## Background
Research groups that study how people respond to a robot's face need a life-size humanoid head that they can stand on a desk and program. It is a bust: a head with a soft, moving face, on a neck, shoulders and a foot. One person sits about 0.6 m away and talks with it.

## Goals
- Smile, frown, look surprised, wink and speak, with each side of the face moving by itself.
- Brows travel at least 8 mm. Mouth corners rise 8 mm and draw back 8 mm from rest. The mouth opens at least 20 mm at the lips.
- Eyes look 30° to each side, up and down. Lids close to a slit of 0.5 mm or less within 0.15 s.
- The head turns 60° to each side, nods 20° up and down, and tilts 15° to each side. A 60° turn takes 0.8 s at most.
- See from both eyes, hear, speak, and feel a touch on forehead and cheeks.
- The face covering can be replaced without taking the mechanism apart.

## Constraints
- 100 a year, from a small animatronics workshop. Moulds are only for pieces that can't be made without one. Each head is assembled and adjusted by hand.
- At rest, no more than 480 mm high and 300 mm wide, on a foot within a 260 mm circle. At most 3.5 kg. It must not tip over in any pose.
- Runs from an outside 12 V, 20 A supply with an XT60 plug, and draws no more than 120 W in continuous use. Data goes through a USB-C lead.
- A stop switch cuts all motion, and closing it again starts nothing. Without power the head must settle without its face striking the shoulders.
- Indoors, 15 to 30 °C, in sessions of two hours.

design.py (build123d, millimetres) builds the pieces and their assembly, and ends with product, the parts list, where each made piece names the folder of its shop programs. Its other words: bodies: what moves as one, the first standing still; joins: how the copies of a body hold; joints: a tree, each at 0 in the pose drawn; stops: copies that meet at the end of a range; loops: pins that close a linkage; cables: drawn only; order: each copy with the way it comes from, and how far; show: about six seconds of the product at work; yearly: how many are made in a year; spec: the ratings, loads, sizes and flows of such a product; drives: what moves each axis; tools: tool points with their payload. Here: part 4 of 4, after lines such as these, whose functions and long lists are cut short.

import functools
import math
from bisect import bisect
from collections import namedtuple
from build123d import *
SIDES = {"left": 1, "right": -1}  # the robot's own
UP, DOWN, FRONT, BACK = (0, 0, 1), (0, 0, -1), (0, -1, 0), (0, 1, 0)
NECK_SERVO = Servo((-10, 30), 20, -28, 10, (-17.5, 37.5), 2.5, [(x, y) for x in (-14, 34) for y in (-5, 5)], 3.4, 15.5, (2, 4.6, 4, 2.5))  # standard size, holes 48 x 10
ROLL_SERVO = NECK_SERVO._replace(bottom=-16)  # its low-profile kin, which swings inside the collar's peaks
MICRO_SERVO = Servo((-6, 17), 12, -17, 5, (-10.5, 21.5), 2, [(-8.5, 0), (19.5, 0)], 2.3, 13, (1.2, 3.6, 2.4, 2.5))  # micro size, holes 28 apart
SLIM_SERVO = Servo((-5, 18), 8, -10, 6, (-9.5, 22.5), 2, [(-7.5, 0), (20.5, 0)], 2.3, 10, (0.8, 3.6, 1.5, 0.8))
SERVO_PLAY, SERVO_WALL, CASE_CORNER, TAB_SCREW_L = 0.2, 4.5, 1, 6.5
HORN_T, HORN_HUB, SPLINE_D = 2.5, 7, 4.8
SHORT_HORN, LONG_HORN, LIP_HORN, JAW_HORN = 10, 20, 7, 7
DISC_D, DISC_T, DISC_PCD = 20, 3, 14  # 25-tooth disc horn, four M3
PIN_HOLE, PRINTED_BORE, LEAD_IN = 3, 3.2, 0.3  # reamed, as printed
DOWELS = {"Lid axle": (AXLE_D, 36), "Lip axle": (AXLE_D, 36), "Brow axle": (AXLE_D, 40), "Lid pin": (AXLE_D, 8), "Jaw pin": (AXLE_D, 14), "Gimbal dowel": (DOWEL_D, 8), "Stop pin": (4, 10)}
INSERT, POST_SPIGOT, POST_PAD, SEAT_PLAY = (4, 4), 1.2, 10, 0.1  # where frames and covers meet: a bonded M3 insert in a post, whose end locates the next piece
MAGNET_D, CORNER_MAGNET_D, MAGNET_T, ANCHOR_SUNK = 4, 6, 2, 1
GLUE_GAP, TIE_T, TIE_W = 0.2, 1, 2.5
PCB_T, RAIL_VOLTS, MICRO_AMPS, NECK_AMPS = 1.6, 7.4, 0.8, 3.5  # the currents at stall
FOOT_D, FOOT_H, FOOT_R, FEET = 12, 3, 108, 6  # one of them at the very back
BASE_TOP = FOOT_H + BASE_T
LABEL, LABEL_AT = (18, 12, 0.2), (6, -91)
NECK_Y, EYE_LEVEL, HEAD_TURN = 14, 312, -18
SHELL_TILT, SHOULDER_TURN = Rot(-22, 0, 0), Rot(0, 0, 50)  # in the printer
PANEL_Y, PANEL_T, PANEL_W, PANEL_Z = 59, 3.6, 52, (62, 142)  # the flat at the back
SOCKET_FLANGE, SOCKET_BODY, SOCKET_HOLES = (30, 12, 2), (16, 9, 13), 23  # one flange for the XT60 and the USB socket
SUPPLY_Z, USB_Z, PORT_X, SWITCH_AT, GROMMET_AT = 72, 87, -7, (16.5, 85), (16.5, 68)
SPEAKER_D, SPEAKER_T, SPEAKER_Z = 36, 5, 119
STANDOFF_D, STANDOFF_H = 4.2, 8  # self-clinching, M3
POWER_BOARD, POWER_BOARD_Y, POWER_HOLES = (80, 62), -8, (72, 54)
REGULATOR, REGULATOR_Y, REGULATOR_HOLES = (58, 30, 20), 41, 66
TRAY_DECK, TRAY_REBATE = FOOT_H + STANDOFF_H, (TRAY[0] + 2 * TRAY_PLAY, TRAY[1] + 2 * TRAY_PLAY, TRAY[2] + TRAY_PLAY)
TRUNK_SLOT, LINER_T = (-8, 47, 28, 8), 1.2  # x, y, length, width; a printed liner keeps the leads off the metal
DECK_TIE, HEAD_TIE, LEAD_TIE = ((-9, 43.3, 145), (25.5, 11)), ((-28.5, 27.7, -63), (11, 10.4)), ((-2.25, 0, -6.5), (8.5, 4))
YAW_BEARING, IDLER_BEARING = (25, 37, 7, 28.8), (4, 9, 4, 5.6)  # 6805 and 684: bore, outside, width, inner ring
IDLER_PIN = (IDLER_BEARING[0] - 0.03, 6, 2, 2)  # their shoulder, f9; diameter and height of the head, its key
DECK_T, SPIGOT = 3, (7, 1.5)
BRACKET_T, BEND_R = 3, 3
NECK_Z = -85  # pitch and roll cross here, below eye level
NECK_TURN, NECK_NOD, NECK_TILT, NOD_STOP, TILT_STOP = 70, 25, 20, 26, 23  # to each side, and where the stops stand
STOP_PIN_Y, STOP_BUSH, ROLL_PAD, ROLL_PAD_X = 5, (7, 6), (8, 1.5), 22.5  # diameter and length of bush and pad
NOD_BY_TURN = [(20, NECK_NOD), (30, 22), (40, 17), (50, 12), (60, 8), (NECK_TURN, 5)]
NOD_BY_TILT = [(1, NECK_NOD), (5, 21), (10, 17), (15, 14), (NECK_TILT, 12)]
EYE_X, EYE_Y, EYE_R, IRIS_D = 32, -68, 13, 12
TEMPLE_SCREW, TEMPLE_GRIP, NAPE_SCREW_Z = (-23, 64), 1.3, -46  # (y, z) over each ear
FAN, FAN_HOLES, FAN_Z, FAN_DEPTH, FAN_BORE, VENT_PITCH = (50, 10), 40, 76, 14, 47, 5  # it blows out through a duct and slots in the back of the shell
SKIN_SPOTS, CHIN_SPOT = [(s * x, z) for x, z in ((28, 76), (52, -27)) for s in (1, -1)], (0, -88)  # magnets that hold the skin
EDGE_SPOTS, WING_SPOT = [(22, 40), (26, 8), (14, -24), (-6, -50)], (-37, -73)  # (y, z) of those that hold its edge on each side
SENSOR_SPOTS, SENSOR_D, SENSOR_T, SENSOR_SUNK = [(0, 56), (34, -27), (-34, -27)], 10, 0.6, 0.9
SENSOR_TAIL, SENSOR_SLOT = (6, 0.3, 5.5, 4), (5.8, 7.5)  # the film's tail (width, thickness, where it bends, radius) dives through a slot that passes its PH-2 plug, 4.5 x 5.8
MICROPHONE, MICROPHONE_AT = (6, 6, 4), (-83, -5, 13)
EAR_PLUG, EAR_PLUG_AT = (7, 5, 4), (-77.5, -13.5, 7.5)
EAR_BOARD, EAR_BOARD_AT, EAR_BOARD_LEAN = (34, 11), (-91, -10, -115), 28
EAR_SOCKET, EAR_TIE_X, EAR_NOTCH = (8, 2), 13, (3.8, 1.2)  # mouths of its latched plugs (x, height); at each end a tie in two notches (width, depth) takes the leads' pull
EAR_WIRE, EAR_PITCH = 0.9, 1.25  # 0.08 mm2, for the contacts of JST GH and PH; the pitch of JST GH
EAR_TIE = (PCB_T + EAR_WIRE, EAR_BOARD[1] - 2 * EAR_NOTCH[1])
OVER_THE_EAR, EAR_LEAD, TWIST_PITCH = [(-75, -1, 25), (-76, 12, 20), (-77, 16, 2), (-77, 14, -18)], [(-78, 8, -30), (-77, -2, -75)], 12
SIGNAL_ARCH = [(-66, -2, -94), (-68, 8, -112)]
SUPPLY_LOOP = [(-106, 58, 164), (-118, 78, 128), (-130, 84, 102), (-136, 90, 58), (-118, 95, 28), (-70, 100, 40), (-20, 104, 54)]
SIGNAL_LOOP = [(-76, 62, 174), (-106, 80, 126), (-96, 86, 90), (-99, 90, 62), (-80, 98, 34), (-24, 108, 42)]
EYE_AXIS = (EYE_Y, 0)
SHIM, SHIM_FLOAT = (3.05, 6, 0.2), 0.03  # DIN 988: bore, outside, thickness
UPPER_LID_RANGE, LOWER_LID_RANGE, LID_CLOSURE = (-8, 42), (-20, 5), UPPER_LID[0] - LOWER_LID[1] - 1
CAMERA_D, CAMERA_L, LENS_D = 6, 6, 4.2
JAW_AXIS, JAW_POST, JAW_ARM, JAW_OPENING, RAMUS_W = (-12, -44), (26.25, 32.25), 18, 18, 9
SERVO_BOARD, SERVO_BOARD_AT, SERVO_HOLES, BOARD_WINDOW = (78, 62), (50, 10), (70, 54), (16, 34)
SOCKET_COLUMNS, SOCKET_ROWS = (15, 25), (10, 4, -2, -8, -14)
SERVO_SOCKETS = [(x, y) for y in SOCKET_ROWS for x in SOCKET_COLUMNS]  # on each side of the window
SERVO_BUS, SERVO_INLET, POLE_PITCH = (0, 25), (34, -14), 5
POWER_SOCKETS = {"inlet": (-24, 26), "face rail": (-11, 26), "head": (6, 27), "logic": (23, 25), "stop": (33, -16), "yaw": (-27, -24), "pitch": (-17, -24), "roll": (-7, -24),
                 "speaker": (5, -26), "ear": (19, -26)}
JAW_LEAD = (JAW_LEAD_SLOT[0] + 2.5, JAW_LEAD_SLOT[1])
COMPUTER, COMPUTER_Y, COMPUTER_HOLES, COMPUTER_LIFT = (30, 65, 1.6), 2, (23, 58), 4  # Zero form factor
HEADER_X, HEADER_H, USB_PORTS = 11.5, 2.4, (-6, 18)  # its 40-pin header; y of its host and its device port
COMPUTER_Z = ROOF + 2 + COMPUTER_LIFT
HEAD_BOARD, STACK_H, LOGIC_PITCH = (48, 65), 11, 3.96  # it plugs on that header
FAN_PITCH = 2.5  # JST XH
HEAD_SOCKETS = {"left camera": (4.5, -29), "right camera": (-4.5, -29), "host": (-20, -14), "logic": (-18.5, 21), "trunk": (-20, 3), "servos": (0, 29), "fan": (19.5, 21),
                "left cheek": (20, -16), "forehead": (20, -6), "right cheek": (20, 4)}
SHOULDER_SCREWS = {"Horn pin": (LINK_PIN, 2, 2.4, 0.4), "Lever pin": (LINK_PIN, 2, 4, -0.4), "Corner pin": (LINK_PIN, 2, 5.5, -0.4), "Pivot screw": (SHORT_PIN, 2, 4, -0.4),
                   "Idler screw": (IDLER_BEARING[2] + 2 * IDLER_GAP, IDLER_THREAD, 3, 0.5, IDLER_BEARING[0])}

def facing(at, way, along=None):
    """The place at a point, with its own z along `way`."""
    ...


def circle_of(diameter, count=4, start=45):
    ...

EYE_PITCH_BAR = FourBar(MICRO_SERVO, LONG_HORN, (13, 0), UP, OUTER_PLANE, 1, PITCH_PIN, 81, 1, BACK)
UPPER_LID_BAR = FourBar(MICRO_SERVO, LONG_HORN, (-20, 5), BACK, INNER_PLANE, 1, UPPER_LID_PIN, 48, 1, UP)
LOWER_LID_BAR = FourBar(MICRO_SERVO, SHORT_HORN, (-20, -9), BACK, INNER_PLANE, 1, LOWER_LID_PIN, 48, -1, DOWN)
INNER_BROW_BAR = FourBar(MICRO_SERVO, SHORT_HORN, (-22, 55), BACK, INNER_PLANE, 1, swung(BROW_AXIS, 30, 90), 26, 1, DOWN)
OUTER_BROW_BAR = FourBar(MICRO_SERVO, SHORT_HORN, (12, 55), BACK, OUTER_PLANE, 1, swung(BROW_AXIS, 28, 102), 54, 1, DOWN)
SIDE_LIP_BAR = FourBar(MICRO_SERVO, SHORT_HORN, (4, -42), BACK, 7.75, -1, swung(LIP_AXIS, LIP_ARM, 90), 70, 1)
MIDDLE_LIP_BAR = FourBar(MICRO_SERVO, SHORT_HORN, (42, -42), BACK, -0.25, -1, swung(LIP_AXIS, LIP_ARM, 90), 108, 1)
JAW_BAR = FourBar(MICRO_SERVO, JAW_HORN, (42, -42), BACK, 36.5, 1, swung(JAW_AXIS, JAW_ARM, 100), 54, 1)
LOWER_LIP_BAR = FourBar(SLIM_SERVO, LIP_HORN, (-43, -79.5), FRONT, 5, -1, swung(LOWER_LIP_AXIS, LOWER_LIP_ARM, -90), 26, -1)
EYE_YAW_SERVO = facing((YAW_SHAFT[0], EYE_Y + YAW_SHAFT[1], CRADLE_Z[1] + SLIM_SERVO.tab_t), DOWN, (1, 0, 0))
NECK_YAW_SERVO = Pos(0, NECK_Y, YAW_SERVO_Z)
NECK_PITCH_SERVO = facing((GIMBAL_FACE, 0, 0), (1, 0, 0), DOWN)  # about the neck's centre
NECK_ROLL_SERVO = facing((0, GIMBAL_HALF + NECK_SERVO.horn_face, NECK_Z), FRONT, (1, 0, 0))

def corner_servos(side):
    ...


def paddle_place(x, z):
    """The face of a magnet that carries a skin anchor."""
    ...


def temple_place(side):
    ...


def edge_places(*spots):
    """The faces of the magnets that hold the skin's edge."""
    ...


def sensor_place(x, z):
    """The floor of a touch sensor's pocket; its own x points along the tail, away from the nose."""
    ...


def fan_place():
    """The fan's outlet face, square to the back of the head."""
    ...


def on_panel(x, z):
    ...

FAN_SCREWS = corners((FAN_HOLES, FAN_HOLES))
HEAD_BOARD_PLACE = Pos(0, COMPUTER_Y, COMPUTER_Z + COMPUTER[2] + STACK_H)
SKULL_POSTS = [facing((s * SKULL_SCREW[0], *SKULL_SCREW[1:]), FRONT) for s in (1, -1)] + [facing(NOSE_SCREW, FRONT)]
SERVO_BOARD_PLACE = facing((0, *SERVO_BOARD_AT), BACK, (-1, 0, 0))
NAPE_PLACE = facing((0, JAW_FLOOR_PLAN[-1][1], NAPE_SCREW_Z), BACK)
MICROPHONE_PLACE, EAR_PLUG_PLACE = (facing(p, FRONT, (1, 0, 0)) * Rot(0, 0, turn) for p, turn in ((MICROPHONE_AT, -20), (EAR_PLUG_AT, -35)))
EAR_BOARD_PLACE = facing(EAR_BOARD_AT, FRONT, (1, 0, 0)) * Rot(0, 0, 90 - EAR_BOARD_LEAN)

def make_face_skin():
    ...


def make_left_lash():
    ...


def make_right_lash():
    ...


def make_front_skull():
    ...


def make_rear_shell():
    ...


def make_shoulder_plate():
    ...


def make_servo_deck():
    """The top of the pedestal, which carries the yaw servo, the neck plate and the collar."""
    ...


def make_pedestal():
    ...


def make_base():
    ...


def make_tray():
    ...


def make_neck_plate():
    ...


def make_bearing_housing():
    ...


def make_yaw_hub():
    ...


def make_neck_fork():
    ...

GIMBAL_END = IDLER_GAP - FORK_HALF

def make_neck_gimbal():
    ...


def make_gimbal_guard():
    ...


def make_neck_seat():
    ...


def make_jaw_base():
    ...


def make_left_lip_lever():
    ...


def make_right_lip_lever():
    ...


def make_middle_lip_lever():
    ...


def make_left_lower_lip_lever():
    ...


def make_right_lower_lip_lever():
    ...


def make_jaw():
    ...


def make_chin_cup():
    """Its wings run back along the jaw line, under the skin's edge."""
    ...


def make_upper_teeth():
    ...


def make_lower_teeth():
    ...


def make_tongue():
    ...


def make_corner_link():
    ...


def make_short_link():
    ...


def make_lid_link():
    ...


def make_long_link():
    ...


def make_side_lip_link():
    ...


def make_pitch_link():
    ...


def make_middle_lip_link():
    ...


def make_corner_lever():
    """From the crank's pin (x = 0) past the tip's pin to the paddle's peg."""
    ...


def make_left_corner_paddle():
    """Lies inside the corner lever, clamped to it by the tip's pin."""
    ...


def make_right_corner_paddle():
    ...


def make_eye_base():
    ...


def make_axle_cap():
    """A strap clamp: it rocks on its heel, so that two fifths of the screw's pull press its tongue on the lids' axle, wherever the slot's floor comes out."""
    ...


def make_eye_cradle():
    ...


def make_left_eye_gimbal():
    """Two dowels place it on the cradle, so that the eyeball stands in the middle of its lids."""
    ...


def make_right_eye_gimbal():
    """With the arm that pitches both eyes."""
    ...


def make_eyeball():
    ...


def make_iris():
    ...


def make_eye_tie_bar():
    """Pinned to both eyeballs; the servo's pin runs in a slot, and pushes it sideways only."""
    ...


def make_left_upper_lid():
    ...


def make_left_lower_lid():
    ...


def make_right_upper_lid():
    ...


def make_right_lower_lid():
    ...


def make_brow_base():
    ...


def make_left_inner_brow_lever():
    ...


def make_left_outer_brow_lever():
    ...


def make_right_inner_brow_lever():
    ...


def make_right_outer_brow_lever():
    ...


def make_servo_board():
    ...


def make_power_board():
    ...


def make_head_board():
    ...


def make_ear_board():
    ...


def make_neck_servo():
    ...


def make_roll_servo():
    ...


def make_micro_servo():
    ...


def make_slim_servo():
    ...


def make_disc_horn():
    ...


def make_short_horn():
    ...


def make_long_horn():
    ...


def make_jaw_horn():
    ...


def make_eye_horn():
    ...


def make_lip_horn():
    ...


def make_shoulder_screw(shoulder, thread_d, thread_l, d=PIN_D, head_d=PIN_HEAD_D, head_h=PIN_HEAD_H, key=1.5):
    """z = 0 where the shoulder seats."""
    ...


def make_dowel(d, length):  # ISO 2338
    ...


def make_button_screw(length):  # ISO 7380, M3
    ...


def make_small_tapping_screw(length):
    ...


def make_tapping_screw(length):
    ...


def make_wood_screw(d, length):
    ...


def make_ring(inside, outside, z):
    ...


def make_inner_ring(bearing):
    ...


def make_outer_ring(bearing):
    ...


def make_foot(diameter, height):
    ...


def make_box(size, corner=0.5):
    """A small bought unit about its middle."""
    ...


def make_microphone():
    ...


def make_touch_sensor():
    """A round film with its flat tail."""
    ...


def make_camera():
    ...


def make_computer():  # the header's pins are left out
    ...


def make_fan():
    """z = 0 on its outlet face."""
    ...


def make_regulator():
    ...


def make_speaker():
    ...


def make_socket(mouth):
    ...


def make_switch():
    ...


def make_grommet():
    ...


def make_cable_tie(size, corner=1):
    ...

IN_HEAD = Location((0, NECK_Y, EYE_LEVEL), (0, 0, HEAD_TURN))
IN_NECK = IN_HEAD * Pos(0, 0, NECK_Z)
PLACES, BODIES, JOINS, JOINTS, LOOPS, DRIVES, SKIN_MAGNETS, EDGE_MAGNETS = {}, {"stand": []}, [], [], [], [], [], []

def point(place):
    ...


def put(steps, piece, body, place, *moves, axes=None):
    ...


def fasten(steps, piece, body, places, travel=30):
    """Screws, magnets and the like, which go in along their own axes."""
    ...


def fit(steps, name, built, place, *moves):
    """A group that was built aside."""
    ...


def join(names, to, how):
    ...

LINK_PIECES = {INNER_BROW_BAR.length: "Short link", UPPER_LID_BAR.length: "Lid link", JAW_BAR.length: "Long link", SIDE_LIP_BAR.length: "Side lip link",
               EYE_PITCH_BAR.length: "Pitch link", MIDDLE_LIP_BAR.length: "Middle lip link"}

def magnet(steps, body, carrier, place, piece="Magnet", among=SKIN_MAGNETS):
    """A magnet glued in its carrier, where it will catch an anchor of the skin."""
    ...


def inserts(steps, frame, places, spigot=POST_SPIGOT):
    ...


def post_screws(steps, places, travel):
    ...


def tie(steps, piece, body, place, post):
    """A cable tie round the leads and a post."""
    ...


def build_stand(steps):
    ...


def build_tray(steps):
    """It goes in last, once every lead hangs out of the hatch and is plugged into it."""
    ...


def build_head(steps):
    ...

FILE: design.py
def build_face(steps):
    skull, temples = put(steps, "Front skull", "head", IN_HEAD, (0, -110, 0)), [temple_place(s) for s in (1, -1)]
    post_screws(steps, SKULL_POSTS, 50)
    inserts(steps, skull, temples, 0)
    for spot in SKIN_SPOTS:
        magnet(steps, "head", skull, paddle_place(*spot))
    for place in edge_places(*EDGE_SPOTS):
        magnet(steps, "head", skull, place, among=EDGE_MAGNETS)
    join(fasten(steps, "Touch sensor", "head", [IN_HEAD * sensor_place(*p) for p in SENSOR_SPOTS], 15), skull, "glue")
    # The chin cup and the anchors stretch the skin along with them; it is listed at rest on the head
    # All 26 anchors are bonded into the skin's pockets with silicone adhesive, each under a patch of stretch mesh. Those of the face go on with it;
    # the ten of the edge wait on their magnets, and are bonded as the edge is laid over them.
    # The mesh is left out; the 14 anchors that move are listed on the bodies that carry them, so their bond is not among the joins
    skin = put(built := [], "Face skin", "head", IN_HEAD)
    for magnets, among, way in ((SKIN_MAGNETS, built, -8), (EDGE_MAGNETS, steps, 8)):
        for catch, body, place in magnets:
            anchor = [put(among, "Corner anchor" if catch.startswith("Corner") else "Skin anchor", body, place, (0, 0, way))]
            join(anchor, catch, "magnet")
            if body == "head":
                join(anchor, skin, "glue")
    fit(steps, "skin", built, IN_HEAD, (0, -140, 0))
    for hand in SIDES:
        join([put(steps, f"{hand.title()} lash", f"{hand} upper lid", IN_HEAD, (0, -20, 0))], f"{hand.title()} upper lid-1", "glue")
    put(built := [], "Rear shell", "head", IN_HEAD * SHELL_TILT.inverse())
    put(built, "Fan", "head", fan := IN_HEAD * fan_place(), (0, 0, -160))
    fasten(built, "Fan screw", "head", [fan * Pos(*p, -FAN[1]) * Rot(180, 0, 0) for p in FAN_SCREWS])
    fit(steps, "shell", built, IN_HEAD, (0, 110, 100))
    fasten(steps, "Screw M3 x 6", "head", [IN_HEAD * p * Pos(0, 0, TEMPLE_GRIP) for p in temples])
    fasten(steps, "Screw M3 x 8", "head", [IN_HEAD * NAPE_PLACE * Pos(0, 0, DECK_T)])
    # These three hang on their leads, and the board swings aside when it meets the shoulder; they are listed with the head
    for piece, place in (("Ear plug", EAR_PLUG_PLACE), ("Microphone", MICROPHONE_PLACE), ("Ear board", EAR_BOARD_PLACE)):
        put(steps, piece, "head", IN_HEAD * place, (-60, 0, 0), axes=IN_HEAD)
    for end in (1, -1):
        tie(steps, "Ear tie", "head", IN_HEAD * EAR_BOARD_PLACE * facing((end * EAR_TIE_X, 0, EAR_TIE[0] / 2), (1, 0, 0), UP), "Ear board-1")


ORDER = []
build_stand(ORDER)
build_head(HEAD_STEPS := [])
fit(ORDER, "head", HEAD_STEPS, Pos(), (0, 0, 70))
fasten(ORDER, "Idler screw", "neck gimbal", [IN_NECK * facing((GIMBAL_END, 0, 0), (-1, 0, 0))])  # first: it carries the head and pilots the horn's screws
fasten(ORDER, "Screw M3 x 6", "neck fork", [IN_NECK * NECK_PITCH_SERVO * Pos(*p, NECK_SERVO.horn_face + BRACKET_T) for p in circle_of(DISC_PCD)])
tie(ORDER, "Head tie", "head", IN_HEAD * Pos(HEAD_TIE[0]), "Jaw base-1")
tie(ORDER, "Deck tie", "stand", Pos(DECK_TIE[0]), "Servo deck-1")  # through the hatch
build_face(ORDER)
build_tray(ORDER)


# ================================================================ cables but for the leads at the ear
CABLES = []  # each lead ends in the keyed plug of its socket, which is left out
LEAD, NECK_LEAD, TWIN_LEAD = 1.3, 1.5, 1  # flat three-core servo leads and twin sensor leads are each drawn as one, by their thickness
WIRE, LOGIC_WIRE, POWER_WIRE, LOOM, SERVO_LOOM, USB_LEAD = 1.1, 1.6, 2.8, 3, 2, 1.4  # single wires of 0.14, 0.5 and 1.5 mm2; round cables of eight, three and four cores
FOLD_Y, FOLD_Z = (-13, 6, 25), (60, 104)  # the slack that lets the tray come 80 out of its hatch
SUPPLY_FOLD = 34  # the supply pair's slack lies across the regulator, so far to each side
RED, BLACK_WIRE, YELLOW, ORANGE, BROWN = "#a8202a rubber", "black rubber", "#d8b020 rubber", "#d9762a rubber", "#5a3a26 rubber"


def cable(d, finish, *route, radius=60):
    """Straight runs between corners (x, y, z), joined by the widest bends that fit. A body's name holds for the corners after it; all but the stand's are given in the head."""
    bodies, corners_ = [], []
    for item in route:
        if isinstance(item, str):
            body = item
        else:
            bodies.append(body)
            corners_.append(Vector(item) if body == "stand" else (IN_HEAD * Pos(Vector(item))).position)
    runs = [b - a for a, b in zip(corners_, corners_[1:])]
    ways = [run.normalized() for run in runs]
    spread = [0, *(math.tan(math.radians(a.get_angle(b)) / 2) for a, b in zip(ways, ways[1:])), 0]
    widest = [run.length / (a + b + 1e-9) for run, a, b in zip(runs, spread, spread[1:])]
    stops = [(bodies[0], corners_[0], ways[0])]
    for k in range(1, len(runs)):
        before, after, reach = ways[k - 1], ways[k], spread[k] * min(widest[k - 1], widest[k], radius)
        start, end = corners_[k] - before * reach, corners_[k] + after * reach
        weight = math.cos(math.atan(spread[k]))
        middle = (bodies[k], ((start + end) / 2 + corners_[k] * weight) / (1 + weight), (before + after).normalized())
        # Where a run goes from one body to the next, it hangs free from the middle of one bend to the middle of the next.
        stops += [(bodies[k], start, before)] * (bodies[k - 1] == bodies[k]) + [middle] + [(bodies[k], end, after)] * (bodies[k + 1] == bodies[k])
    stops.append((bodies[-1], corners_[-1], ways[-1]))
    lay(d, finish, [s for s, following in zip(stops, stops[1:]) if (s[1] - following[1]).length > 0.3] + stops[-1:])


def lay(d, finish, stops):
    CABLES.append({"d": d, "finish": finish, "through": [[body, [round(v, 2) for v in at], [round(v, 3) for v in way]] for body, at, way in stops]})


def at(place, *offset):
    return tuple((place * Pos(*offset)).position)


def outlet(kind, place, straight=4.2):
    """A servo's lead leaves the strain relief at the shaft's end of the case."""
    return [at(place, kind.ends[0] - kind.relief[0] - out, 0, kind.bottom + kind.relief[3]) for out in (0, straight)]

def face_lead(kind, place, side, socket, body, *way, from_below=False):
    """From a servo through the window of the servo board, and round into its socket. The way's x is counted toward the servo's side."""
    column, row = SERVO_SOCKETS[socket]
    face, z, lane = SERVO_BOARD_AT[0] + PCB_T, SERVO_BOARD_AT[1] + row, 5.5 if column == SOCKET_COLUMNS[0] else 2.5
    loop_y = face + column / 2 + 9
    entry = [(lane + 6, 46, -30), (lane, 46, z)] if from_below else [(lane, 34, z)]
    corners_ = [*way, "head", *entry, (lane, loop_y, z), (column, loop_y, z), (column, face, z)]
    cable(LEAD, BROWN, body, *outlet(kind, place), *(c if isinstance(c, str) else (side * c[0], *c[1:]) for c in corners_), radius=9)


def sensor_lead(x, z, straight):
    """On from the end of a touch sensor's tail."""
    _, thick, bend, radius = SENSOR_TAIL
    return [at(sensor_place(x, z), bend + radius + thick / 2, 0, -radius - out) for out in (0, straight)]


def slack_loop(x):
    """Out of the trunk's slot and round behind the neck, long enough for all three axes at their ends."""
    return (x, TRUNK_SLOT[1], 184), (x + 46, 74, 188 - x / 3), (x + 34, 114, 194 - x / 3)


def head_socket(name, height, offset=0):
    """Straight down into a socket of the head board."""
    x, y = HEAD_SOCKETS[name]
    return [at(HEAD_BOARD_PLACE, x, y + offset, PCB_T + z) for z in (height, 0)]


def usb_port(y, straight):
    return [(-COMPUTER[0] / 2 - out, COMPUTER_Y + y, COMPUTER_Z + COMPUTER[2] + 1.6) for out in (straight, 0)]


def socket_lead(name, height, offset=0):
    """Straight up from a socket of the power board."""
    x, y = POWER_SOCKETS[name]
    return [(x + offset, y + POWER_BOARD_Y, z) for z in (TRAY_DECK + PCB_T, height)]


def folded(name, x, offset=0):
    """From a socket of the power board into the fold of slack in the pedestal, at that x."""
    (front, middle, back), (low, high) = FOLD_Y, FOLD_Z
    return [*socket_lead(name, BASE_TOP + 3, offset), (x, front, low - 6), (x, front, high), (x, middle, high), (x, middle, low), (x, back, low)]


def wire_head():
    for hand, side in SIDES.items():
        face_lead(MICRO_SERVO, INNER_BROW_BAR.servo(side), side, 0, "head", (3.5, -33.4, 44), (5.5, 10, 44), (5.5, 22, 20))
        face_lead(MICRO_SERVO, OUTER_BROW_BAR.servo(side), side, 1, "head", (7, 0.6, 44), (2.5, 14, 22))
        face_lead(MICRO_SERVO, UPPER_LID_BAR.servo(side), side, 2, "head", (3.5, -31.4, 15))
        face_lead(MICRO_SERVO, LOWER_LID_BAR.servo(side), side, 3, "head", (3.5, -31.4, -19), (3.5, 3, -19), (2.5, 20, 14))
        face_lead(MICRO_SERVO, SIDE_LIP_BAR.servo(side), side, 5, "head", (44, -7.4, -41), (44, -2, -33.6), (24, 4, -33), (24, 34, -30), from_below=True)
        for socket, servo, lane in zip((6, 7), corner_servos(side), (15, 18)):
            face_lead(MICRO_SERVO, servo, side, socket, "head", (lane, -14, -31), (lane + 2, 31, -32), from_below=True)
        face_lead(SLIM_SERVO, LOWER_LIP_BAR.servo(side), side, 8, "jaw", (21, -27, -77.5), (20, -24, -68),
                  "head", (*JAW_LEAD, -65), (*JAW_LEAD, -29), (22, 34, -29), from_below=True)
        eye, socket = Pos(side * EYE_X, *EYE_AXIS), head_socket(f"{hand} camera", 11)
        cable(USB_LEAD, BLACK_WIRE, f"{hand} eye", at(eye, side * CAMERA_D / 2, -5.4, 0.4), at(eye, side * 7.2, -2, 1), at(eye, side * 7.5, 8, 2),
              "head", (side * 47, -48, 11), (side * 46, -24, 12), (side * 46, -24, 78), (side * 16, -40, socket[0][2]), *socket)
        cable(TWIN_LEAD, BLACK_WIRE, "head", *sensor_lead(side * SENSOR_SPOTS[1][0], SENSOR_SPOTS[1][1], 4), (side * 46, -52, -20),
              (side * 49, -14, -10), (side * 48, -16, 82), (side * 32, -20, 99), *head_socket(f"{hand} cheek", 16), radius=15)
    cable(TWIN_LEAD, BLACK_WIRE, "head", *sensor_lead(*SENSOR_SPOTS[0], 12), (0, -40, 97), *head_socket("forehead", 13))
    face_lead(SLIM_SERVO, EYE_YAW_SERVO, 1, 4, "eye pitch", (-16.5, -49, 24.5), (-4, -50, 24), "head", (9, -40, 22), (5.5, -26, 17), (5.5, 4, 17), (5.5, 20, 8))
    face_lead(MICRO_SERVO, EYE_PITCH_BAR.servo(-1), -1, 4, "head", (6, 23, -11.4))
    face_lead(MICRO_SERVO, MIDDLE_LIP_BAR.servo(1), 1, 9, "head", (27, 30.6, -32), from_below=True)
    face_lead(MICRO_SERVO, JAW_BAR.servo(-1), -1, 9, "head", (3.4, 30.6, -35), (7, 38, -30), from_below=True)
    bus, socket = at(SERVO_BOARD_PLACE, *SERVO_BUS, PCB_T), head_socket("servos", 14)
    cable(SERVO_LOOM, BLACK_WIRE, "head", *socket[::-1], (0, 47, socket[0][2]), (0, 46, 72), (0, 62, 50), (0, 62, bus[2]), bus, radius=12)
    cable(USB_LEAD, BLACK_WIRE, "head", *usb_port(USB_PORTS[0], 16)[::-1], (-31, -10, 94), *head_socket("host", 11))
    for pole, finish in ((-1, RED), (1, BLACK_WIRE)):  # the fan's wires are long enough to be plugged in with the shell held off
        fan = fan_place() * Pos(FAN[0] / 2, 12, 0.7 * pole - FAN[1] / 2)
        cable(WIRE, finish, "head", at(fan, 0, 0, 0), at(fan, 8, 0, 0), *((x + 0.7 * pole, y, z) for x, y, z in ((44, 50, 30), (46, 36, 30), (34, 36, 92))), *head_socket("fan", 14, -pole * FAN_PITCH / 2))

    # The trunk: up the pedestal, through the slot, round a slack loop behind the neck and into the head.
    def trunk(d, finish, start, x, top, *end):
        cable(d, finish, "stand", *start, (x, TRUNK_SLOT[1] - 1, 134), *slack_loop(x), "head", (top[0], top[1] + 8, -96), (*top, -76), (*top, -24), *end)

    def from_tray(name, x, offset=0):
        return [*folded(name, x, offset), (x, FOLD_Y[2], FOLD_Z[1])]

    rail = SERVO_BOARD_PLACE * Pos(*SERVO_INLET)
    for pole, finish in ((-1, RED), (1, BLACK_WIRE)):
        end, x = at(rail, 0, pole * POLE_PITCH / 2, 0), -18 + 1.5 * pole
        trunk(POWER_WIRE, finish, from_tray("face rail", x, pole * POLE_PITCH / 2), x, (-30 - 2 * pole, 28.5), (end[0], 31 - 2 * pole, end[2]), end)
        socket, x = head_socket("logic", 16, -pole * LOGIC_PITCH / 2), 0.7 + 1.1 * pole
        trunk(LOGIC_WIRE, finish, from_tray("logic", x, -pole * LOGIC_PITCH / 2), x, (-30.5 - pole, 31.6), (-41 - pole, 37, -8), (-41 - pole, 37, 62), (-32, *socket[0][1:]), *socket)
    socket = head_socket("trunk", 16)
    trunk(LOOM, BLACK_WIRE, from_tray("head", -12.5), -12.5, (-28, 24.5), (-29, 24.5, 30), (-35, 32, 46), (-35, 32, 62), (-41, *socket[0][1:]), *socket)
    port = on_panel(PORT_X, USB_Z)
    trunk(LOOM, BLACK_WIRE, [at(port, 0, 0, -SOCKET_BODY[2]), at(port, 0, 0, -25), (-9, 34, 112)], -9, (-32, 24.5), (-33, 24, 22), (-38, 27, 42), (-38, 27, 54), *usb_port(USB_PORTS[1], 17))


def wire_stand():
    top, supply = TRAY_DECK + REGULATOR[2], on_panel(PORT_X, SUPPLY_Z)
    for pole, finish in ((-1, RED), (1, BLACK_WIRE)):
        (x, y, z), lane, low = at(supply, pole * 3.5, 0, -SOCKET_BODY[2]), 32.5 - 1.5 * pole, 48.5 - 1.5 * pole
        cable(POWER_WIRE, finish, "stand", (x, y, z), (x, lane, z), (-SUPPLY_FOLD, lane, z), (-SUPPLY_FOLD, lane, low), (SUPPLY_FOLD, lane, low),
              (SUPPLY_FOLD, REGULATOR_Y + 12.5, low), *((10 + 3 * pole, REGULATOR_Y + 12.5, h) for h in (low, top)))
        inlet = socket_lead("inlet", top + 13, pole * POLE_PITCH / 2)
        cable(POWER_WIRE, finish, "stand", *inlet, (inlet[0][0], REGULATOR_Y - 2.5, top + 13), (inlet[0][0], REGULATOR_Y - 2.5, top))
        switch = on_panel(*SWITCH_AT) * Pos(0, pole * 3.5)
        cable(WIRE, finish, "stand", *folded("stop", 31 + pole, 1.5 * pole), at(switch, 0, 0, -30), at(switch, 0, 0, -17))
        speaker = on_panel(8 + pole, SPEAKER_Z) * Pos(0, 0, 1.2 - PANEL_T - SPEAKER_T)
        cable(WIRE, finish, "stand", *folded("speaker", 7 + pole, pole), at(speaker, 0, 0, -18), at(speaker, 0, 0, 0))
    cable(NECK_LEAD, BLACK_WIRE, "stand", *outlet(NECK_SERVO, NECK_YAW_SERVO, 12), (-27, FOLD_Y[2], FOLD_Z[1]), *folded("yaw", -27)[::-1])
    neck = Pos(0, 0, NECK_Z)
    for name, x, start in (("pitch", -3, ["neck gimbal", *outlet(NECK_SERVO, neck * NECK_PITCH_SERVO, 5), (-19, 19, -68), (-19, 19, -112)]),
                           ("roll", -6, ["head", *outlet(ROLL_SERVO, NECK_ROLL_SERVO, 10), (-30, 62, -104)])):
        cable(NECK_LEAD, BLACK_WIRE, *start, "stand", *slack_loop(x)[::-1], (x, TRUNK_SLOT[1] - 1, 136), (x, FOLD_Y[2], FOLD_Z[1]), *folded(name, x)[::-1])


def ear_lead(end, y):
    """From a plug of the ear board down under the tie, and on past that end."""
    (mouth, height), flat = EAR_SOCKET, PCB_T + EAR_WIRE / 2
    return [at(EAR_BOARD_PLACE, end * x, y, z) for x, z in ((mouth, PCB_T + height), (EAR_TIE_X - TIE_W / 2 - 1.3, flat), (EAR_BOARD[0] / 2, flat), (EAR_BOARD[0] / 2 + 6, PCB_T / 2))]


def wire_ear():
    """The microphone and its plug hang over the right ear, and the ear board hangs on their twisted pair."""
    grommet = on_panel(*GROMMET_AT)
    top, bottom = Vector(EAR_LEAD[0]), Vector(at(EAR_BOARD_PLACE, EAR_BOARD[0] / 2 + 9, 1.5 * EAR_PITCH, PCB_T / 2))
    turns = round((top - bottom).length / TWIST_PITCH)
    for pole, finish in ((1, BLACK_WIRE), (-1, RED)):
        twist = []
        for k in range(4 * turns + 1):
            t, angle = k / (4 * turns), k * math.pi / 2
            core = top * (1 - t) ** 2 + Vector(EAR_LEAD[1]) * 2 * t * (1 - t) + bottom * t * t
            twist.append(tuple(core + Vector(math.cos(angle), math.sin(angle)) * pole * 0.8 * EAR_WIRE))
        ends = at(MICROPHONE_PLACE, -pole * 0.6, MICROPHONE[1] / 2, 0), at(EAR_PLUG_PLACE, -1.5 - pole * 0.6, EAR_PLUG[1] / 2, 0)
        cable(EAR_WIRE, finish, "head", ends[0], *((x + 1, y, 21.5) for x, y, _ in ends), ends[1])
        start = at(EAR_PLUG_PLACE, 1 - pole * 0.6, EAR_PLUG[1] / 2, 0)
        cable(EAR_WIRE, finish, "head", start, (start[0] + 1, start[1], 22), *((x - pole * 0.6, y, z) for x, y, z in OVER_THE_EAR), *twist[:-3], *ear_lead(1, (3 + pole) * EAR_PITCH / 2)[::-1])
    # Supply and signal share one plug at the power board; their contacts click into it once they are through the grommet.
    for k, (finish, end, pin) in enumerate(((RED, -1, -1), (BLACK_WIRE, -1, 1), (BLACK_WIRE, 1, -2), (YELLOW, 1, 0), (ORANGE, 1, 2))):
        arch, loop_ = (SIGNAL_ARCH, SIGNAL_LOOP) if end > 0 else ([], SUPPLY_LOOP)
        (x, y), contact = circle_of(2.2, 5)[k], 2 * (k - 2)
        cable(EAR_WIRE, finish, "head", *ear_lead(end, (pin / 2 - 1) * EAR_PITCH), *((a + pin * 0.6, b, c) for a, b, c in arch), "stand", *((a + 0.7 * pin, b, c + 0.5 * pin) for a, b, c in loop_),
              at(grommet, x, y, 28), at(grommet, x, y, FOLD_Y[1] - PANEL_Y), *folded("ear", POWER_SOCKETS["ear"][0] + contact, contact)[-3::-1])


wire_stand()
wire_head()
wire_ear()


def copies(piece, shape):
    return [place * shape for place in PLACES[piece]]


if __name__ == "__main__":
    assembly = Compound(children=[
        *copies("Base", make_base()),  # Base
        *copies("Pedestal", make_pedestal()),  # Pedestal
        *copies("Shoulder plate", make_shoulder_plate()),  # Shoulder plate
        *copies("Rear shell", make_rear_shell()),  # Rear shell
        *copies("Face skin", make_face_skin()),  # Face skin
        *copies("Tongue", make_tongue()),  # Tongue
        *copies("Tray", make_tray()),  # Tray
        *copies("Neck plate", make_neck_plate()),  # Neck plate
        *copies("Neck fork", make_neck_fork()),  # Neck fork
        *copies("Neck seat", make_neck_seat()),  # Neck seat
        *copies("Gimbal guard", make_gimbal_guard()),  # Gimbal guard
        *copies("Bearing housing", make_bearing_housing()),  # Bearing housing
        *copies("Yaw hub", make_yaw_hub()),  # Yaw hub
        *copies("Neck gimbal", make_neck_gimbal()),  # Neck gimbal
        *copies("Corner lever", make_corner_lever()),  # Corner lever
        *copies("Corner link", make_corner_link()),  # Corner link
        *copies("Eye tie bar", make_eye_tie_bar()),  # Eye tie bar
        *copies("Short link", make_short_link()),  # Short link
        *copies("Lid link", make_lid_link()),  # Lid link
        *copies("Long link", make_long_link()),  # Long link
        *copies("Side lip link", make_side_lip_link()),  # Side lip link
        *copies("Pitch link", make_pitch_link()),  # Pitch link
        *copies("Middle lip link", make_middle_lip_link()),  # Middle lip link
        *copies("Servo deck", make_servo_deck()),  # Servo deck
        *copies("Jaw base", make_jaw_base()),  # Jaw base
        *copies("Eye base", make_eye_base()),  # Eye base
        *copies("Brow base", make_brow_base()),  # Brow base
        *copies("Jaw", make_jaw()),  # Jaw
        *copies("Eye cradle", make_eye_cradle()),  # Eye cradle
        *copies("Axle cap", make_axle_cap()),  # Axle cap
        *copies("Left eye gimbal", make_left_eye_gimbal()),  # Left eye gimbal
        *copies("Right eye gimbal", make_right_eye_gimbal()),  # Right eye gimbal
        *copies("Front skull", make_front_skull()),  # Front skull
        *copies("Middle lip lever", make_middle_lip_lever()),  # Middle lip lever
        *copies("Left corner paddle", make_left_corner_paddle()),  # Left corner paddle
        *copies("Right corner paddle", make_right_corner_paddle()),  # Right corner paddle
        *copies("Left lip lever", make_left_lip_lever()),  # Left lip lever
        *copies("Left lower lip lever", make_left_lower_lip_lever()),  # Left lower lip lever
        *copies("Left inner brow lever", make_left_inner_brow_lever()),  # Left inner brow lever
        *copies("Left outer brow lever", make_left_outer_brow_lever()),  # Left outer brow lever
        *copies("Right lip lever", make_right_lip_lever()),  # Right lip lever
        *copies("Right lower lip lever", make_right_lower_lip_lever()),  # Right lower lip lever
        *copies("Right inner brow lever", make_right_inner_brow_lever()),  # Right inner brow lever
        *copies("Right outer brow lever", make_right_outer_brow_lever()),  # Right outer brow lever
        *copies("Chin cup", make_chin_cup()),  # Chin cup
        *copies("Left upper lid", make_left_upper_lid()),  # Left upper lid
        *copies("Left lower lid", make_left_lower_lid()),  # Left lower lid
        *copies("Right upper lid", make_right_upper_lid()),  # Right upper lid
        *copies("Right lower lid", make_right_lower_lid()),  # Right lower lid
        *copies("Eyeball", make_eyeball()),  # Eyeball
        *copies("Upper teeth", make_upper_teeth()),  # Upper teeth
        *copies("Lower teeth", make_lower_teeth()),  # Lower teeth
        *copies("Iris", make_iris()),  # Iris
        *copies("Servo board", make_servo_board()),  # Servo board
        *copies("Power board", make_power_board()),  # Power board
        *copies("Head board", make_head_board()),  # Head board
        *copies("Ear board", make_ear_board()),  # Ear board
        *copies("Neck servo", make_neck_servo()),  # Neck servo
        *copies("Disc horn", make_disc_horn()),  # Disc horn
        *copies("Roll servo", make_roll_servo()),  # Roll servo
        *copies("Roll horn", make_disc_horn()),  # Roll horn
        *copies("Micro servo", make_micro_servo()),  # Micro servo
        *copies("Short horn", make_short_horn()),  # Short horn
        *copies("Long horn", make_long_horn()),  # Long horn
        *copies("Jaw horn", make_jaw_horn()),  # Jaw horn
        *copies("Slim servo", make_slim_servo()),  # Slim servo
        *copies("Eye horn", make_eye_horn()),  # Eye horn
        *copies("Lip horn", make_lip_horn()),  # Lip horn
        *copies("Yaw inner ring", make_inner_ring(YAW_BEARING)),  # Yaw inner ring
        *copies("Yaw outer ring", make_outer_ring(YAW_BEARING)),  # Yaw outer ring
        *copies("Idler inner ring", make_inner_ring(IDLER_BEARING)),  # Idler inner ring
        *copies("Idler outer ring", make_outer_ring(IDLER_BEARING)),  # Idler outer ring
        *copies("Horn pin", make_shoulder_screw(*SHOULDER_SCREWS["Horn pin"][:3])),  # Horn pin
        *copies("Lever pin", make_shoulder_screw(*SHOULDER_SCREWS["Lever pin"][:3])),  # Lever pin
        *copies("Corner pin", make_shoulder_screw(*SHOULDER_SCREWS["Corner pin"][:3])),  # Corner pin
        *copies("Pivot screw", make_shoulder_screw(*SHOULDER_SCREWS["Pivot screw"][:3])),  # Pivot screw
        *copies("Idler screw", make_shoulder_screw(*SHOULDER_SCREWS["Idler screw"][:3], *IDLER_PIN)),  # Idler screw
        *copies("Lid axle", make_dowel(*DOWELS["Lid axle"])),  # Lid axle
        *copies("Lid pin", make_dowel(*DOWELS["Lid pin"])),  # Lid pin
        *copies("Lip axle", make_dowel(*DOWELS["Lip axle"])),  # Lip axle
        *copies("Brow axle", make_dowel(*DOWELS["Brow axle"])),  # Brow axle
        *copies("Jaw pin", make_dowel(*DOWELS["Jaw pin"])),  # Jaw pin
        *copies("Gimbal dowel", make_dowel(*DOWELS["Gimbal dowel"])),  # Gimbal dowel
        *copies("Stop pin", make_dowel(*DOWELS["Stop pin"])),  # Stop pin
        *copies("Lid shim", make_ring(*SHIM[:2], (0, SHIM[2]))),  # Lid shim
        *copies("Insert", make_ring(3, INSERT[0], (-INSERT[1], 0))),  # Insert
        *copies("Screw M3 x 5", make_button_screw(5)),  # Screw M3 x 5
        *copies("Screw M3 x 6", make_button_screw(6)),  # Screw M3 x 6
        *copies("Screw M3 x 8", make_button_screw(8)),  # Screw M3 x 8
        *copies("Screw M3 x 12", make_button_screw(12)),  # Screw M3 x 12
        *copies("Screw M3 x 16", make_button_screw(16)),  # Screw M3 x 16
        *copies("Servo screw", make_small_tapping_screw(TAB_SCREW_L)),  # Servo screw
        *copies("Long screw", make_small_tapping_screw(9.5)),  # Long screw
        *copies("Frame screw", make_tapping_screw(9.5)),  # Frame screw
        *copies("Collar screw", make_tapping_screw(13)),  # Collar screw
        *copies("Fan screw", make_tapping_screw(16)),  # Fan screw
        *copies("Stack screw", make_small_tapping_screw(19)),  # Stack screw
        *copies("Foot screw", make_wood_screw(4, 20)),  # Foot screw
        *copies("Tray screw", make_wood_screw(3, 12)),  # Tray screw
        *copies("Deck screw", make_tapping_screw(22)),  # Deck screw
        *copies("Foot", make_foot(FOOT_D, FOOT_H)),  # Foot
        *copies("Roll pad", make_foot(*ROLL_PAD)),  # Roll pad
        *copies("Nod pad", make_foot(*ROLL_PAD)),  # Nod pad
        *copies("Stop bush", make_ring(DOWELS["Stop pin"][0] + SEAT_PLAY / 2, STOP_BUSH[0], (0, STOP_BUSH[1]))),  # Stop bush
        *copies("Standoff", make_ring(3, STANDOFF_D, (0, STANDOFF_H))),  # Standoff
        *copies("Magnet", make_ring(0, MAGNET_D, (0, MAGNET_T))),  # Magnet
        *copies("Skin anchor", make_ring(0, MAGNET_D, (0, MAGNET_T))),  # Skin anchor
        *copies("Corner magnet", make_ring(0, CORNER_MAGNET_D, (0, MAGNET_T))),  # Corner magnet
        *copies("Corner anchor", make_ring(0, CORNER_MAGNET_D, (0, MAGNET_T))),  # Corner anchor
        *copies("Deck tie", make_cable_tie(DECK_TIE[1])),  # Deck tie
        *copies("Head tie", make_cable_tie(HEAD_TIE[1])),  # Head tie
        *copies("Lead tie", make_cable_tie(LEAD_TIE[1])),  # Lead tie
        *copies("Ear tie", make_cable_tie(EAR_TIE, 0.05)),  # Ear tie
        *copies("Board spacer", make_ring(2.7, 5, (0, STACK_H))),  # Board spacer
        *copies("Label", make_box(LABEL)),  # Label
        *copies("Grommet", make_grommet()),  # Grommet
        *copies("Left lash", make_left_lash()),  # Left lash
        *copies("Right lash", make_right_lash()),  # Right lash
        *copies("Camera", make_camera()),  # Camera
        *copies("Touch sensor", make_touch_sensor()),  # Touch sensor
        *copies("Microphone", make_microphone()),  # Microphone
        *copies("Ear plug", make_box(EAR_PLUG)),  # Ear plug
        *copies("Computer", make_computer()),  # Computer
        *copies("Fan", make_fan()),  # Fan
        *copies("Regulator", make_regulator()),  # Regulator
        *copies("Speaker", make_speaker()),  # Speaker
        *copies("Supply socket", make_socket((13, 6.5))),  # Supply socket
        *copies("USB socket", make_socket((9, 3.2))),  # USB socket
        *copies("Stop switch", make_switch()),  # Stop switch
    ])


def made(material, finish, *names, **more):
    return {n: {"folder": n.lower().replace(" ", "_"), "material": material, "finish": finish, **more} for n in names}


def unit(bought, grams, finish="black plastic", material="PA6", **more):
    return {"bought": bought, "grams": grams, "finish": finish, "material": material, **more}


def tapped(d, pitch, spots, z):
    return [{"male": False, "d": d, "pitch": pitch, "from": [*p, z[1]], "to": [*p, z[0]]} for p in spots]


def horn_unit(bought, kind, radius):
    return unit(bought, 1, "aluminium", "aluminium 6061-T6", threads=tapped(2, 0.4, [(radius, 0)], (kind.horn_face - HORN_T, kind.horn_face)))


def disc_unit(bought):
    return unit(bought, 4, BLACK, "aluminium 6061-T6", threads=tapped(3, 0.5, circle_of(DISC_PCD), (NECK_SERVO.horn_face - DISC_T, NECK_SERVO.horn_face)))


def shoulder_screw(shoulder, d, length, pitch, size=PIN_HOLE):
    kind = "thread-forming" if pitch < 0 else "with locking patch"
    return {"bought": f"shoulder screw {size:g} x {shoulder:g}, M{d:g} x {length:g}, {kind}", "finish": "stainless steel", "material": "stainless steel 304",
            "threads": [{"male": True, "d": d, "pitch": pitch, "from": [0, 0, 0], "to": [0, 0, -length]}]}


def expression(seconds, yaw=0, pitch=0, roll=0, gaze=0, look=0, blink=0, brows=0, jaw=0, lips=0, smile=0):
    down = min(next(nod for most, nod in table if abs(angle) <= most) for table, angle in ((NOD_BY_TURN, yaw + HEAD_TURN), (NOD_BY_TILT, roll)))
    shut = UPPER_LID_RANGE[1]
    paired = {"upper lid": shut * blink, "lower lid": (shut - LID_CLOSURE) * blink, "inner brow": brows, "outer brow": brows, "upper lip": -lips, "lower lip": lips, "corner lift": -smile, "corner draw": smile}
    return {"move": {"neck yaw": yaw, "neck pitch": min(pitch, down), "neck roll": roll, "eye yaw": gaze, "eye pitch": look, "jaw": jaw, "middle upper lip": -lips,
                     **{f"{hand} {name}": angle for hand in SIDES for name, angle in paired.items()}}, "seconds": seconds}


NECK_UNIT, MICRO_UNIT, SLIM_UNIT = "serial-bus servo 40 x 20 with position feedback and overload cut-out, 7.4 V 3.5 A, 3.4 N m", "micro servo 23 x 12, 7.4 V 0.8 A, 0.45 N m", "slim servo 23 x 8, 7.4 V 0.8 A, 0.45 N m"
ROLL_UNIT = "low-profile serial-bus servo 40 x 20 x 26 with position feedback and overload cut-out, 7.4 V 3.5 A, 3.1 N m"
SKIN_TONE, BLACK = "#dcae8c", "black anodised"

product = {
    "name": "Expression head on a desk bust",
    "yearly": 100,
    "pieces": {
        **made("bamboo", "bamboo", "Base"),
        **made("resin", "white paint", "Pedestal", "Shoulder plate", "Rear shell"),
        **made("silicone", SKIN_TONE + " rubber", "Face skin"),
        **made("silicone", "#b5524f rubber", "Tongue"),
        **made("aluminium 5052-H32", BLACK, "Neck plate", "Neck fork", "Neck seat", "Gimbal guard"),
        **made("aluminium 6061-T6", BLACK, "Bearing housing", "Yaw hub", "Neck gimbal"),
        **made("aluminium 5052-H32", "aluminium", "Tray", "Corner lever", "Corner link", "Eye tie bar", *LINK_PIECES.values()),
        **made("resin", "#2b2b2e plastic", "Servo deck", "Jaw base", "Eye base", "Brow base", "Jaw", "Eye cradle", "Axle cap", "Left eye gimbal", "Right eye gimbal"),
        **made("resin", "#8d8f93 plastic", "Front skull", "Middle lip lever", "Left corner paddle", "Right corner paddle",
               *(f"{hand} {lever} lever" for hand in ("Left", "Right") for lever in ("lip", "lower lip", "inner brow", "outer brow"))),
        **made("resin", SKIN_TONE + " plastic", "Chin cup", *(f"{hand} {lid} lid" for hand in ("Left", "Right") for lid in ("upper", "lower"))),

        **made("resin", "#ece8e2 plastic", "Eyeball", "Upper teeth", "Lower teeth"),
        **made("resin", "#4a2c1e plastic", "Iris"),
        **made("FR4", "green", "Servo board", "Power board", "Head board", "Ear board"),
        "Neck servo": unit(NECK_UNIT, 58),
        "Disc horn": disc_unit(NECK_UNIT),
        "Roll servo": unit(ROLL_UNIT, 52),
        "Roll horn": disc_unit(ROLL_UNIT),
        "Micro servo": unit(MICRO_UNIT, 13),
        "Short horn": horn_unit(MICRO_UNIT, MICRO_SERVO, SHORT_HORN),
        "Long horn": horn_unit(MICRO_UNIT, MICRO_SERVO, LONG_HORN),
        "Jaw horn": horn_unit(MICRO_UNIT, MICRO_SERVO, JAW_HORN),
        "Slim servo": unit(SLIM_UNIT, 8),
        "Eye horn": horn_unit(SLIM_UNIT, SLIM_SERVO, SHORT_HORN),
        "Lip horn": horn_unit(SLIM_UNIT, SLIM_SERVO, LIP_HORN),
        "Yaw inner ring": {"bought": "BEARING 6805"}, "Yaw outer ring": {"bought": "BEARING 6805"},
        "Idler inner ring": {"bought": "BEARING 684"}, "Idler outer ring": {"bought": "BEARING 684"},
        **{name: shoulder_screw(*sizes) for name, sizes in SHOULDER_SCREWS.items()},
        **{name: {"bought": f"ISO2338 {d}x{length}"} for name, (d, length) in DOWELS.items()},
        "Lid shim": {"bought": "shim washer DIN 988 3 x 6 x 0.2", "finish": "stainless steel", "material": "stainless steel 304"},
        "Insert": unit("bond-in insert M3 x 4", 0.2, "brass", "brass C360", threads=tapped(3, 0.5, [(0, 0)], (-INSERT[1], 0))),
        # Machine screws go in with medium thread locker.
        **{f"Screw M3 x {n}": {"bought": f"ISO7380 M3x{n}", "finish": "blackened steel"} for n in (5, 6, 8, 12)},
        "Screw M3 x 16": {"bought": "ISO7380 M3x16"},
        "Servo screw": {"bought": "TAPPING 2.2x6.5"}, "Long screw": {"bought": "TAPPING 2.2x9.5"},
        "Frame screw": {"bought": "TAPPING 2.9x9.5"},
        "Collar screw": {"bought": "TAPPING 2.9x13"}, "Fan screw": {"bought": "TAPPING 2.9x16"}, "Stack screw": {"bought": "TAPPING 2.2x19"},
        "Foot screw": {"bought": "WOOD 4x20"}, "Tray screw": {"bought": "WOOD 3x12"}, "Standoff": {"bought": "STANDOFF M3x8"},
        "Deck screw": {"bought": "TAPPING 2.9x22"}, "Foot": {"bought": "FOOT 12x3"}, "Roll pad": {"bought": "FOOT 8x1.5"}, "Nod pad": {"bought": "FOOT 8x1.5"},
        "Stop bush": unit("rubber bush 4 x 7 x 6, Shore A 90", 0.2, "black rubber", "rubber"),
        "Magnet": {"bought": "MAGNET 4x2"}, "Skin anchor": {"bought": "MAGNET 4x2"}, "Corner magnet": {"bought": "MAGNET 6x2"}, "Corner anchor": {"bought": "MAGNET 6x2"},
        **{name: unit("cable tie 2.5 x 100", 0.2) for name in ("Deck tie", "Head tie", "Lead tie")},
        "Ear tie": unit("cable tie 2.5 x 100, natural", 0.1, "white plastic"),
        "Board spacer": unit("nylon spacer 5 x 2.7 x 11", 0.2, "white plastic"),
        "Label": unit("self-adhesive label 18 x 12", 0.1, "white plastic", "PET"),
        "Grommet": unit("grommet 6 x 4", 0.2, "black rubber", "rubber"),
        "Left lash": unit("false eyelash strip, left", 0.1, "#1c1412 plastic", "PET"), "Right lash": unit("false eyelash strip, right", 0.1, "#1c1412 plastic", "PET"),
        "Camera": unit("USB camera module 6 mm, 5 V 0.1 A", 1),
        "Touch sensor": unit("film force sensor 10 mm, with tail and lead", 0.2, "#b98a3a plastic", "PET"),
        "Microphone": unit("electret microphone 6 x 6, 3 V", 1), "Ear plug": unit("two-pole wire plug", 0.5),
        "Computer": unit("single-board computer 65 x 30 (Radxa Zero 3W) with heat sink, 5 V 2 A", 14, "#1d5c3a plastic", "FR4"),
        "Fan": unit("fan 50 x 10, 5 V 1 W, 17 m3/h", 18),
        "Regulator": unit("step-down regulator 12 V to 7.4 V, 25 A, 50 A peak", 70, "aluminium", "aluminium 6063-T6"),
        "Speaker": unit("speaker 36 mm, 8 ohm 2 W", 8),
        "Supply socket": unit("XT60 panel socket, 12 V 30 A", 7, "#d9a400 plastic"), "USB socket": unit("USB-C panel socket, 5 V", 5),
        "Stop switch": {"bought": "SWITCH rocker", "finish": "#c0281e plastic"},
    },
    "bodies": BODIES,
    "joins": JOINS,
    "joints": JOINTS,
    "stops": [{"joint": joint, "at": way * limit, "between": [piece, f"{rubber}-{n}"]}
              for joint, limit, piece, rubber, ways in (("neck pitch", NOD_STOP, "Neck gimbal-1", "Stop bush", (-1, 1)), ("neck roll", TILT_STOP, "Neck fork-1", "Roll pad", (1, -1)))
              for n, way in enumerate(ways, 1)],
    "loops": LOOPS,
    "drives": DRIVES,
    "tools": [{"on": f"Camera-{n}", "at": point(place * Pos(0, 0, EYE_R)), "payload_kg": 0} for n, place in enumerate(PLACES["Camera"], 1)],
    # Supply: 12 V 20 A from an outside supply with its own cut-out, at the XT60 socket -> regulator, 7.4 V 25 A -> power board (wires of 1.5 mm2; XT30, male at the inlet and female at the face rail).
    # With every servo at its rated load the robot draws 13 A at 7.4 V, and with every servo stalled 29 A. The rails' five fuses are mini blades on the tray.
    # Face rail: 7.4 V, 20 A fuse -> two trunk wires -> servo board. Its two PCA9685 drive the 20 face servos (0.8 A each at stall), each by its own lead and keyed socket.
    # Each socket has a 1.1 A resettable fuse and a shunt: the computer reads every servo's current, and stops the pulses of one that takes over 0.5 A for 2 s.
    # Neck rail: 7.4 V, a 4 A fuse for each of the yaw, pitch and roll servos (3.5 A at stall). They share one serial line from the head board, report angle, load and
    # temperature on it, cut out on overload, and wake limp: the computer reads where the head is and ramps from there.
    # Each servo's angle sensor and motor driver are inside it, on the same lead. There are no brakes: unpowered, the jaw gives way and the head settles on its rubber stops.
    # Stop switch: two wires to the only Micro-Fit socket of the power board. Open, or with a broken wire, it cuts both servo rails and clears a latch, whose RUN line tells the computer. The PCA9685 go down with their rail, and wake without pulses.
    # Closing it, or power coming back, starts nothing: the rails stay off until the computer is told to go on and pulses ARM.
    # Logic rail: 5.17 V 3 A from the power board's converter, 3 A fuse -> two trunk wires of 0.5 mm2, VH plugs (pin 1 ground, black; pin 2 plus, red) -> head board, which gives the computer 4.9 V at the full 2.4 A.
    # Trunk loom: sound out with a return of its own, the microphone's pair, the neck's serial line, ARM, RUN and ground.
    # Servo loom: I2C from the head board to the servo board, which takes itself off that bus while the face rail is down.
    # Head board, on the computer's header: USB hub (a lead from the host port, a four-core lead to each camera), sound codec, and the inputs of the three touch sensors (a twin lead each).
    # Fan: two wires to its switch on the head board, by the only JST XH plug (pin 1 switched ground, black; pin 2 plus, red). It draws air up through the open neck, some 2.3 W/K: a talking head's 25 W warm it by 11 K. A thermistor on that board rests the servos at 50 C.
    # USB socket: a lead up the trunk to the computer's device port, for data only. That port is also the computer's 5 V inlet, so the lead's VBUS core is left open.
    # Microphone: twisted pair by its plug to the ear board's amplifier, whose 5 V and signal wires (0.08 mm2, JST GH) go through the grommet to the power board, where the 5 V has a 0.2 A resettable fuse.
    # Speaker: two wires from the power board's amplifier.
    "cables": CABLES,
    "order": ORDER,
    "show": [
        expression(1.2, yaw=40, gaze=25, brows=-3),
        expression(0.25, yaw=40, blink=1),
        expression(0.25, yaw=40),
        expression(1.3, yaw=-30, roll=10, pitch=-8, gaze=-20, look=10, smile=10),
        expression(0.4, yaw=-25, roll=8, pitch=-4, jaw=8, lips=4, smile=6, brows=-3),
        expression(0.3, yaw=-20, roll=6),
        expression(0.5, yaw=-15, roll=4, jaw=JAW_OPENING, lips=6, brows=-6),
        expression(0.9, yaw=-5, pitch=14, look=-15, smile=10, brows=7),
        expression(1),
    ],
    "spec": {"grams": 2800, "volts": 12, "watts": 120},
}
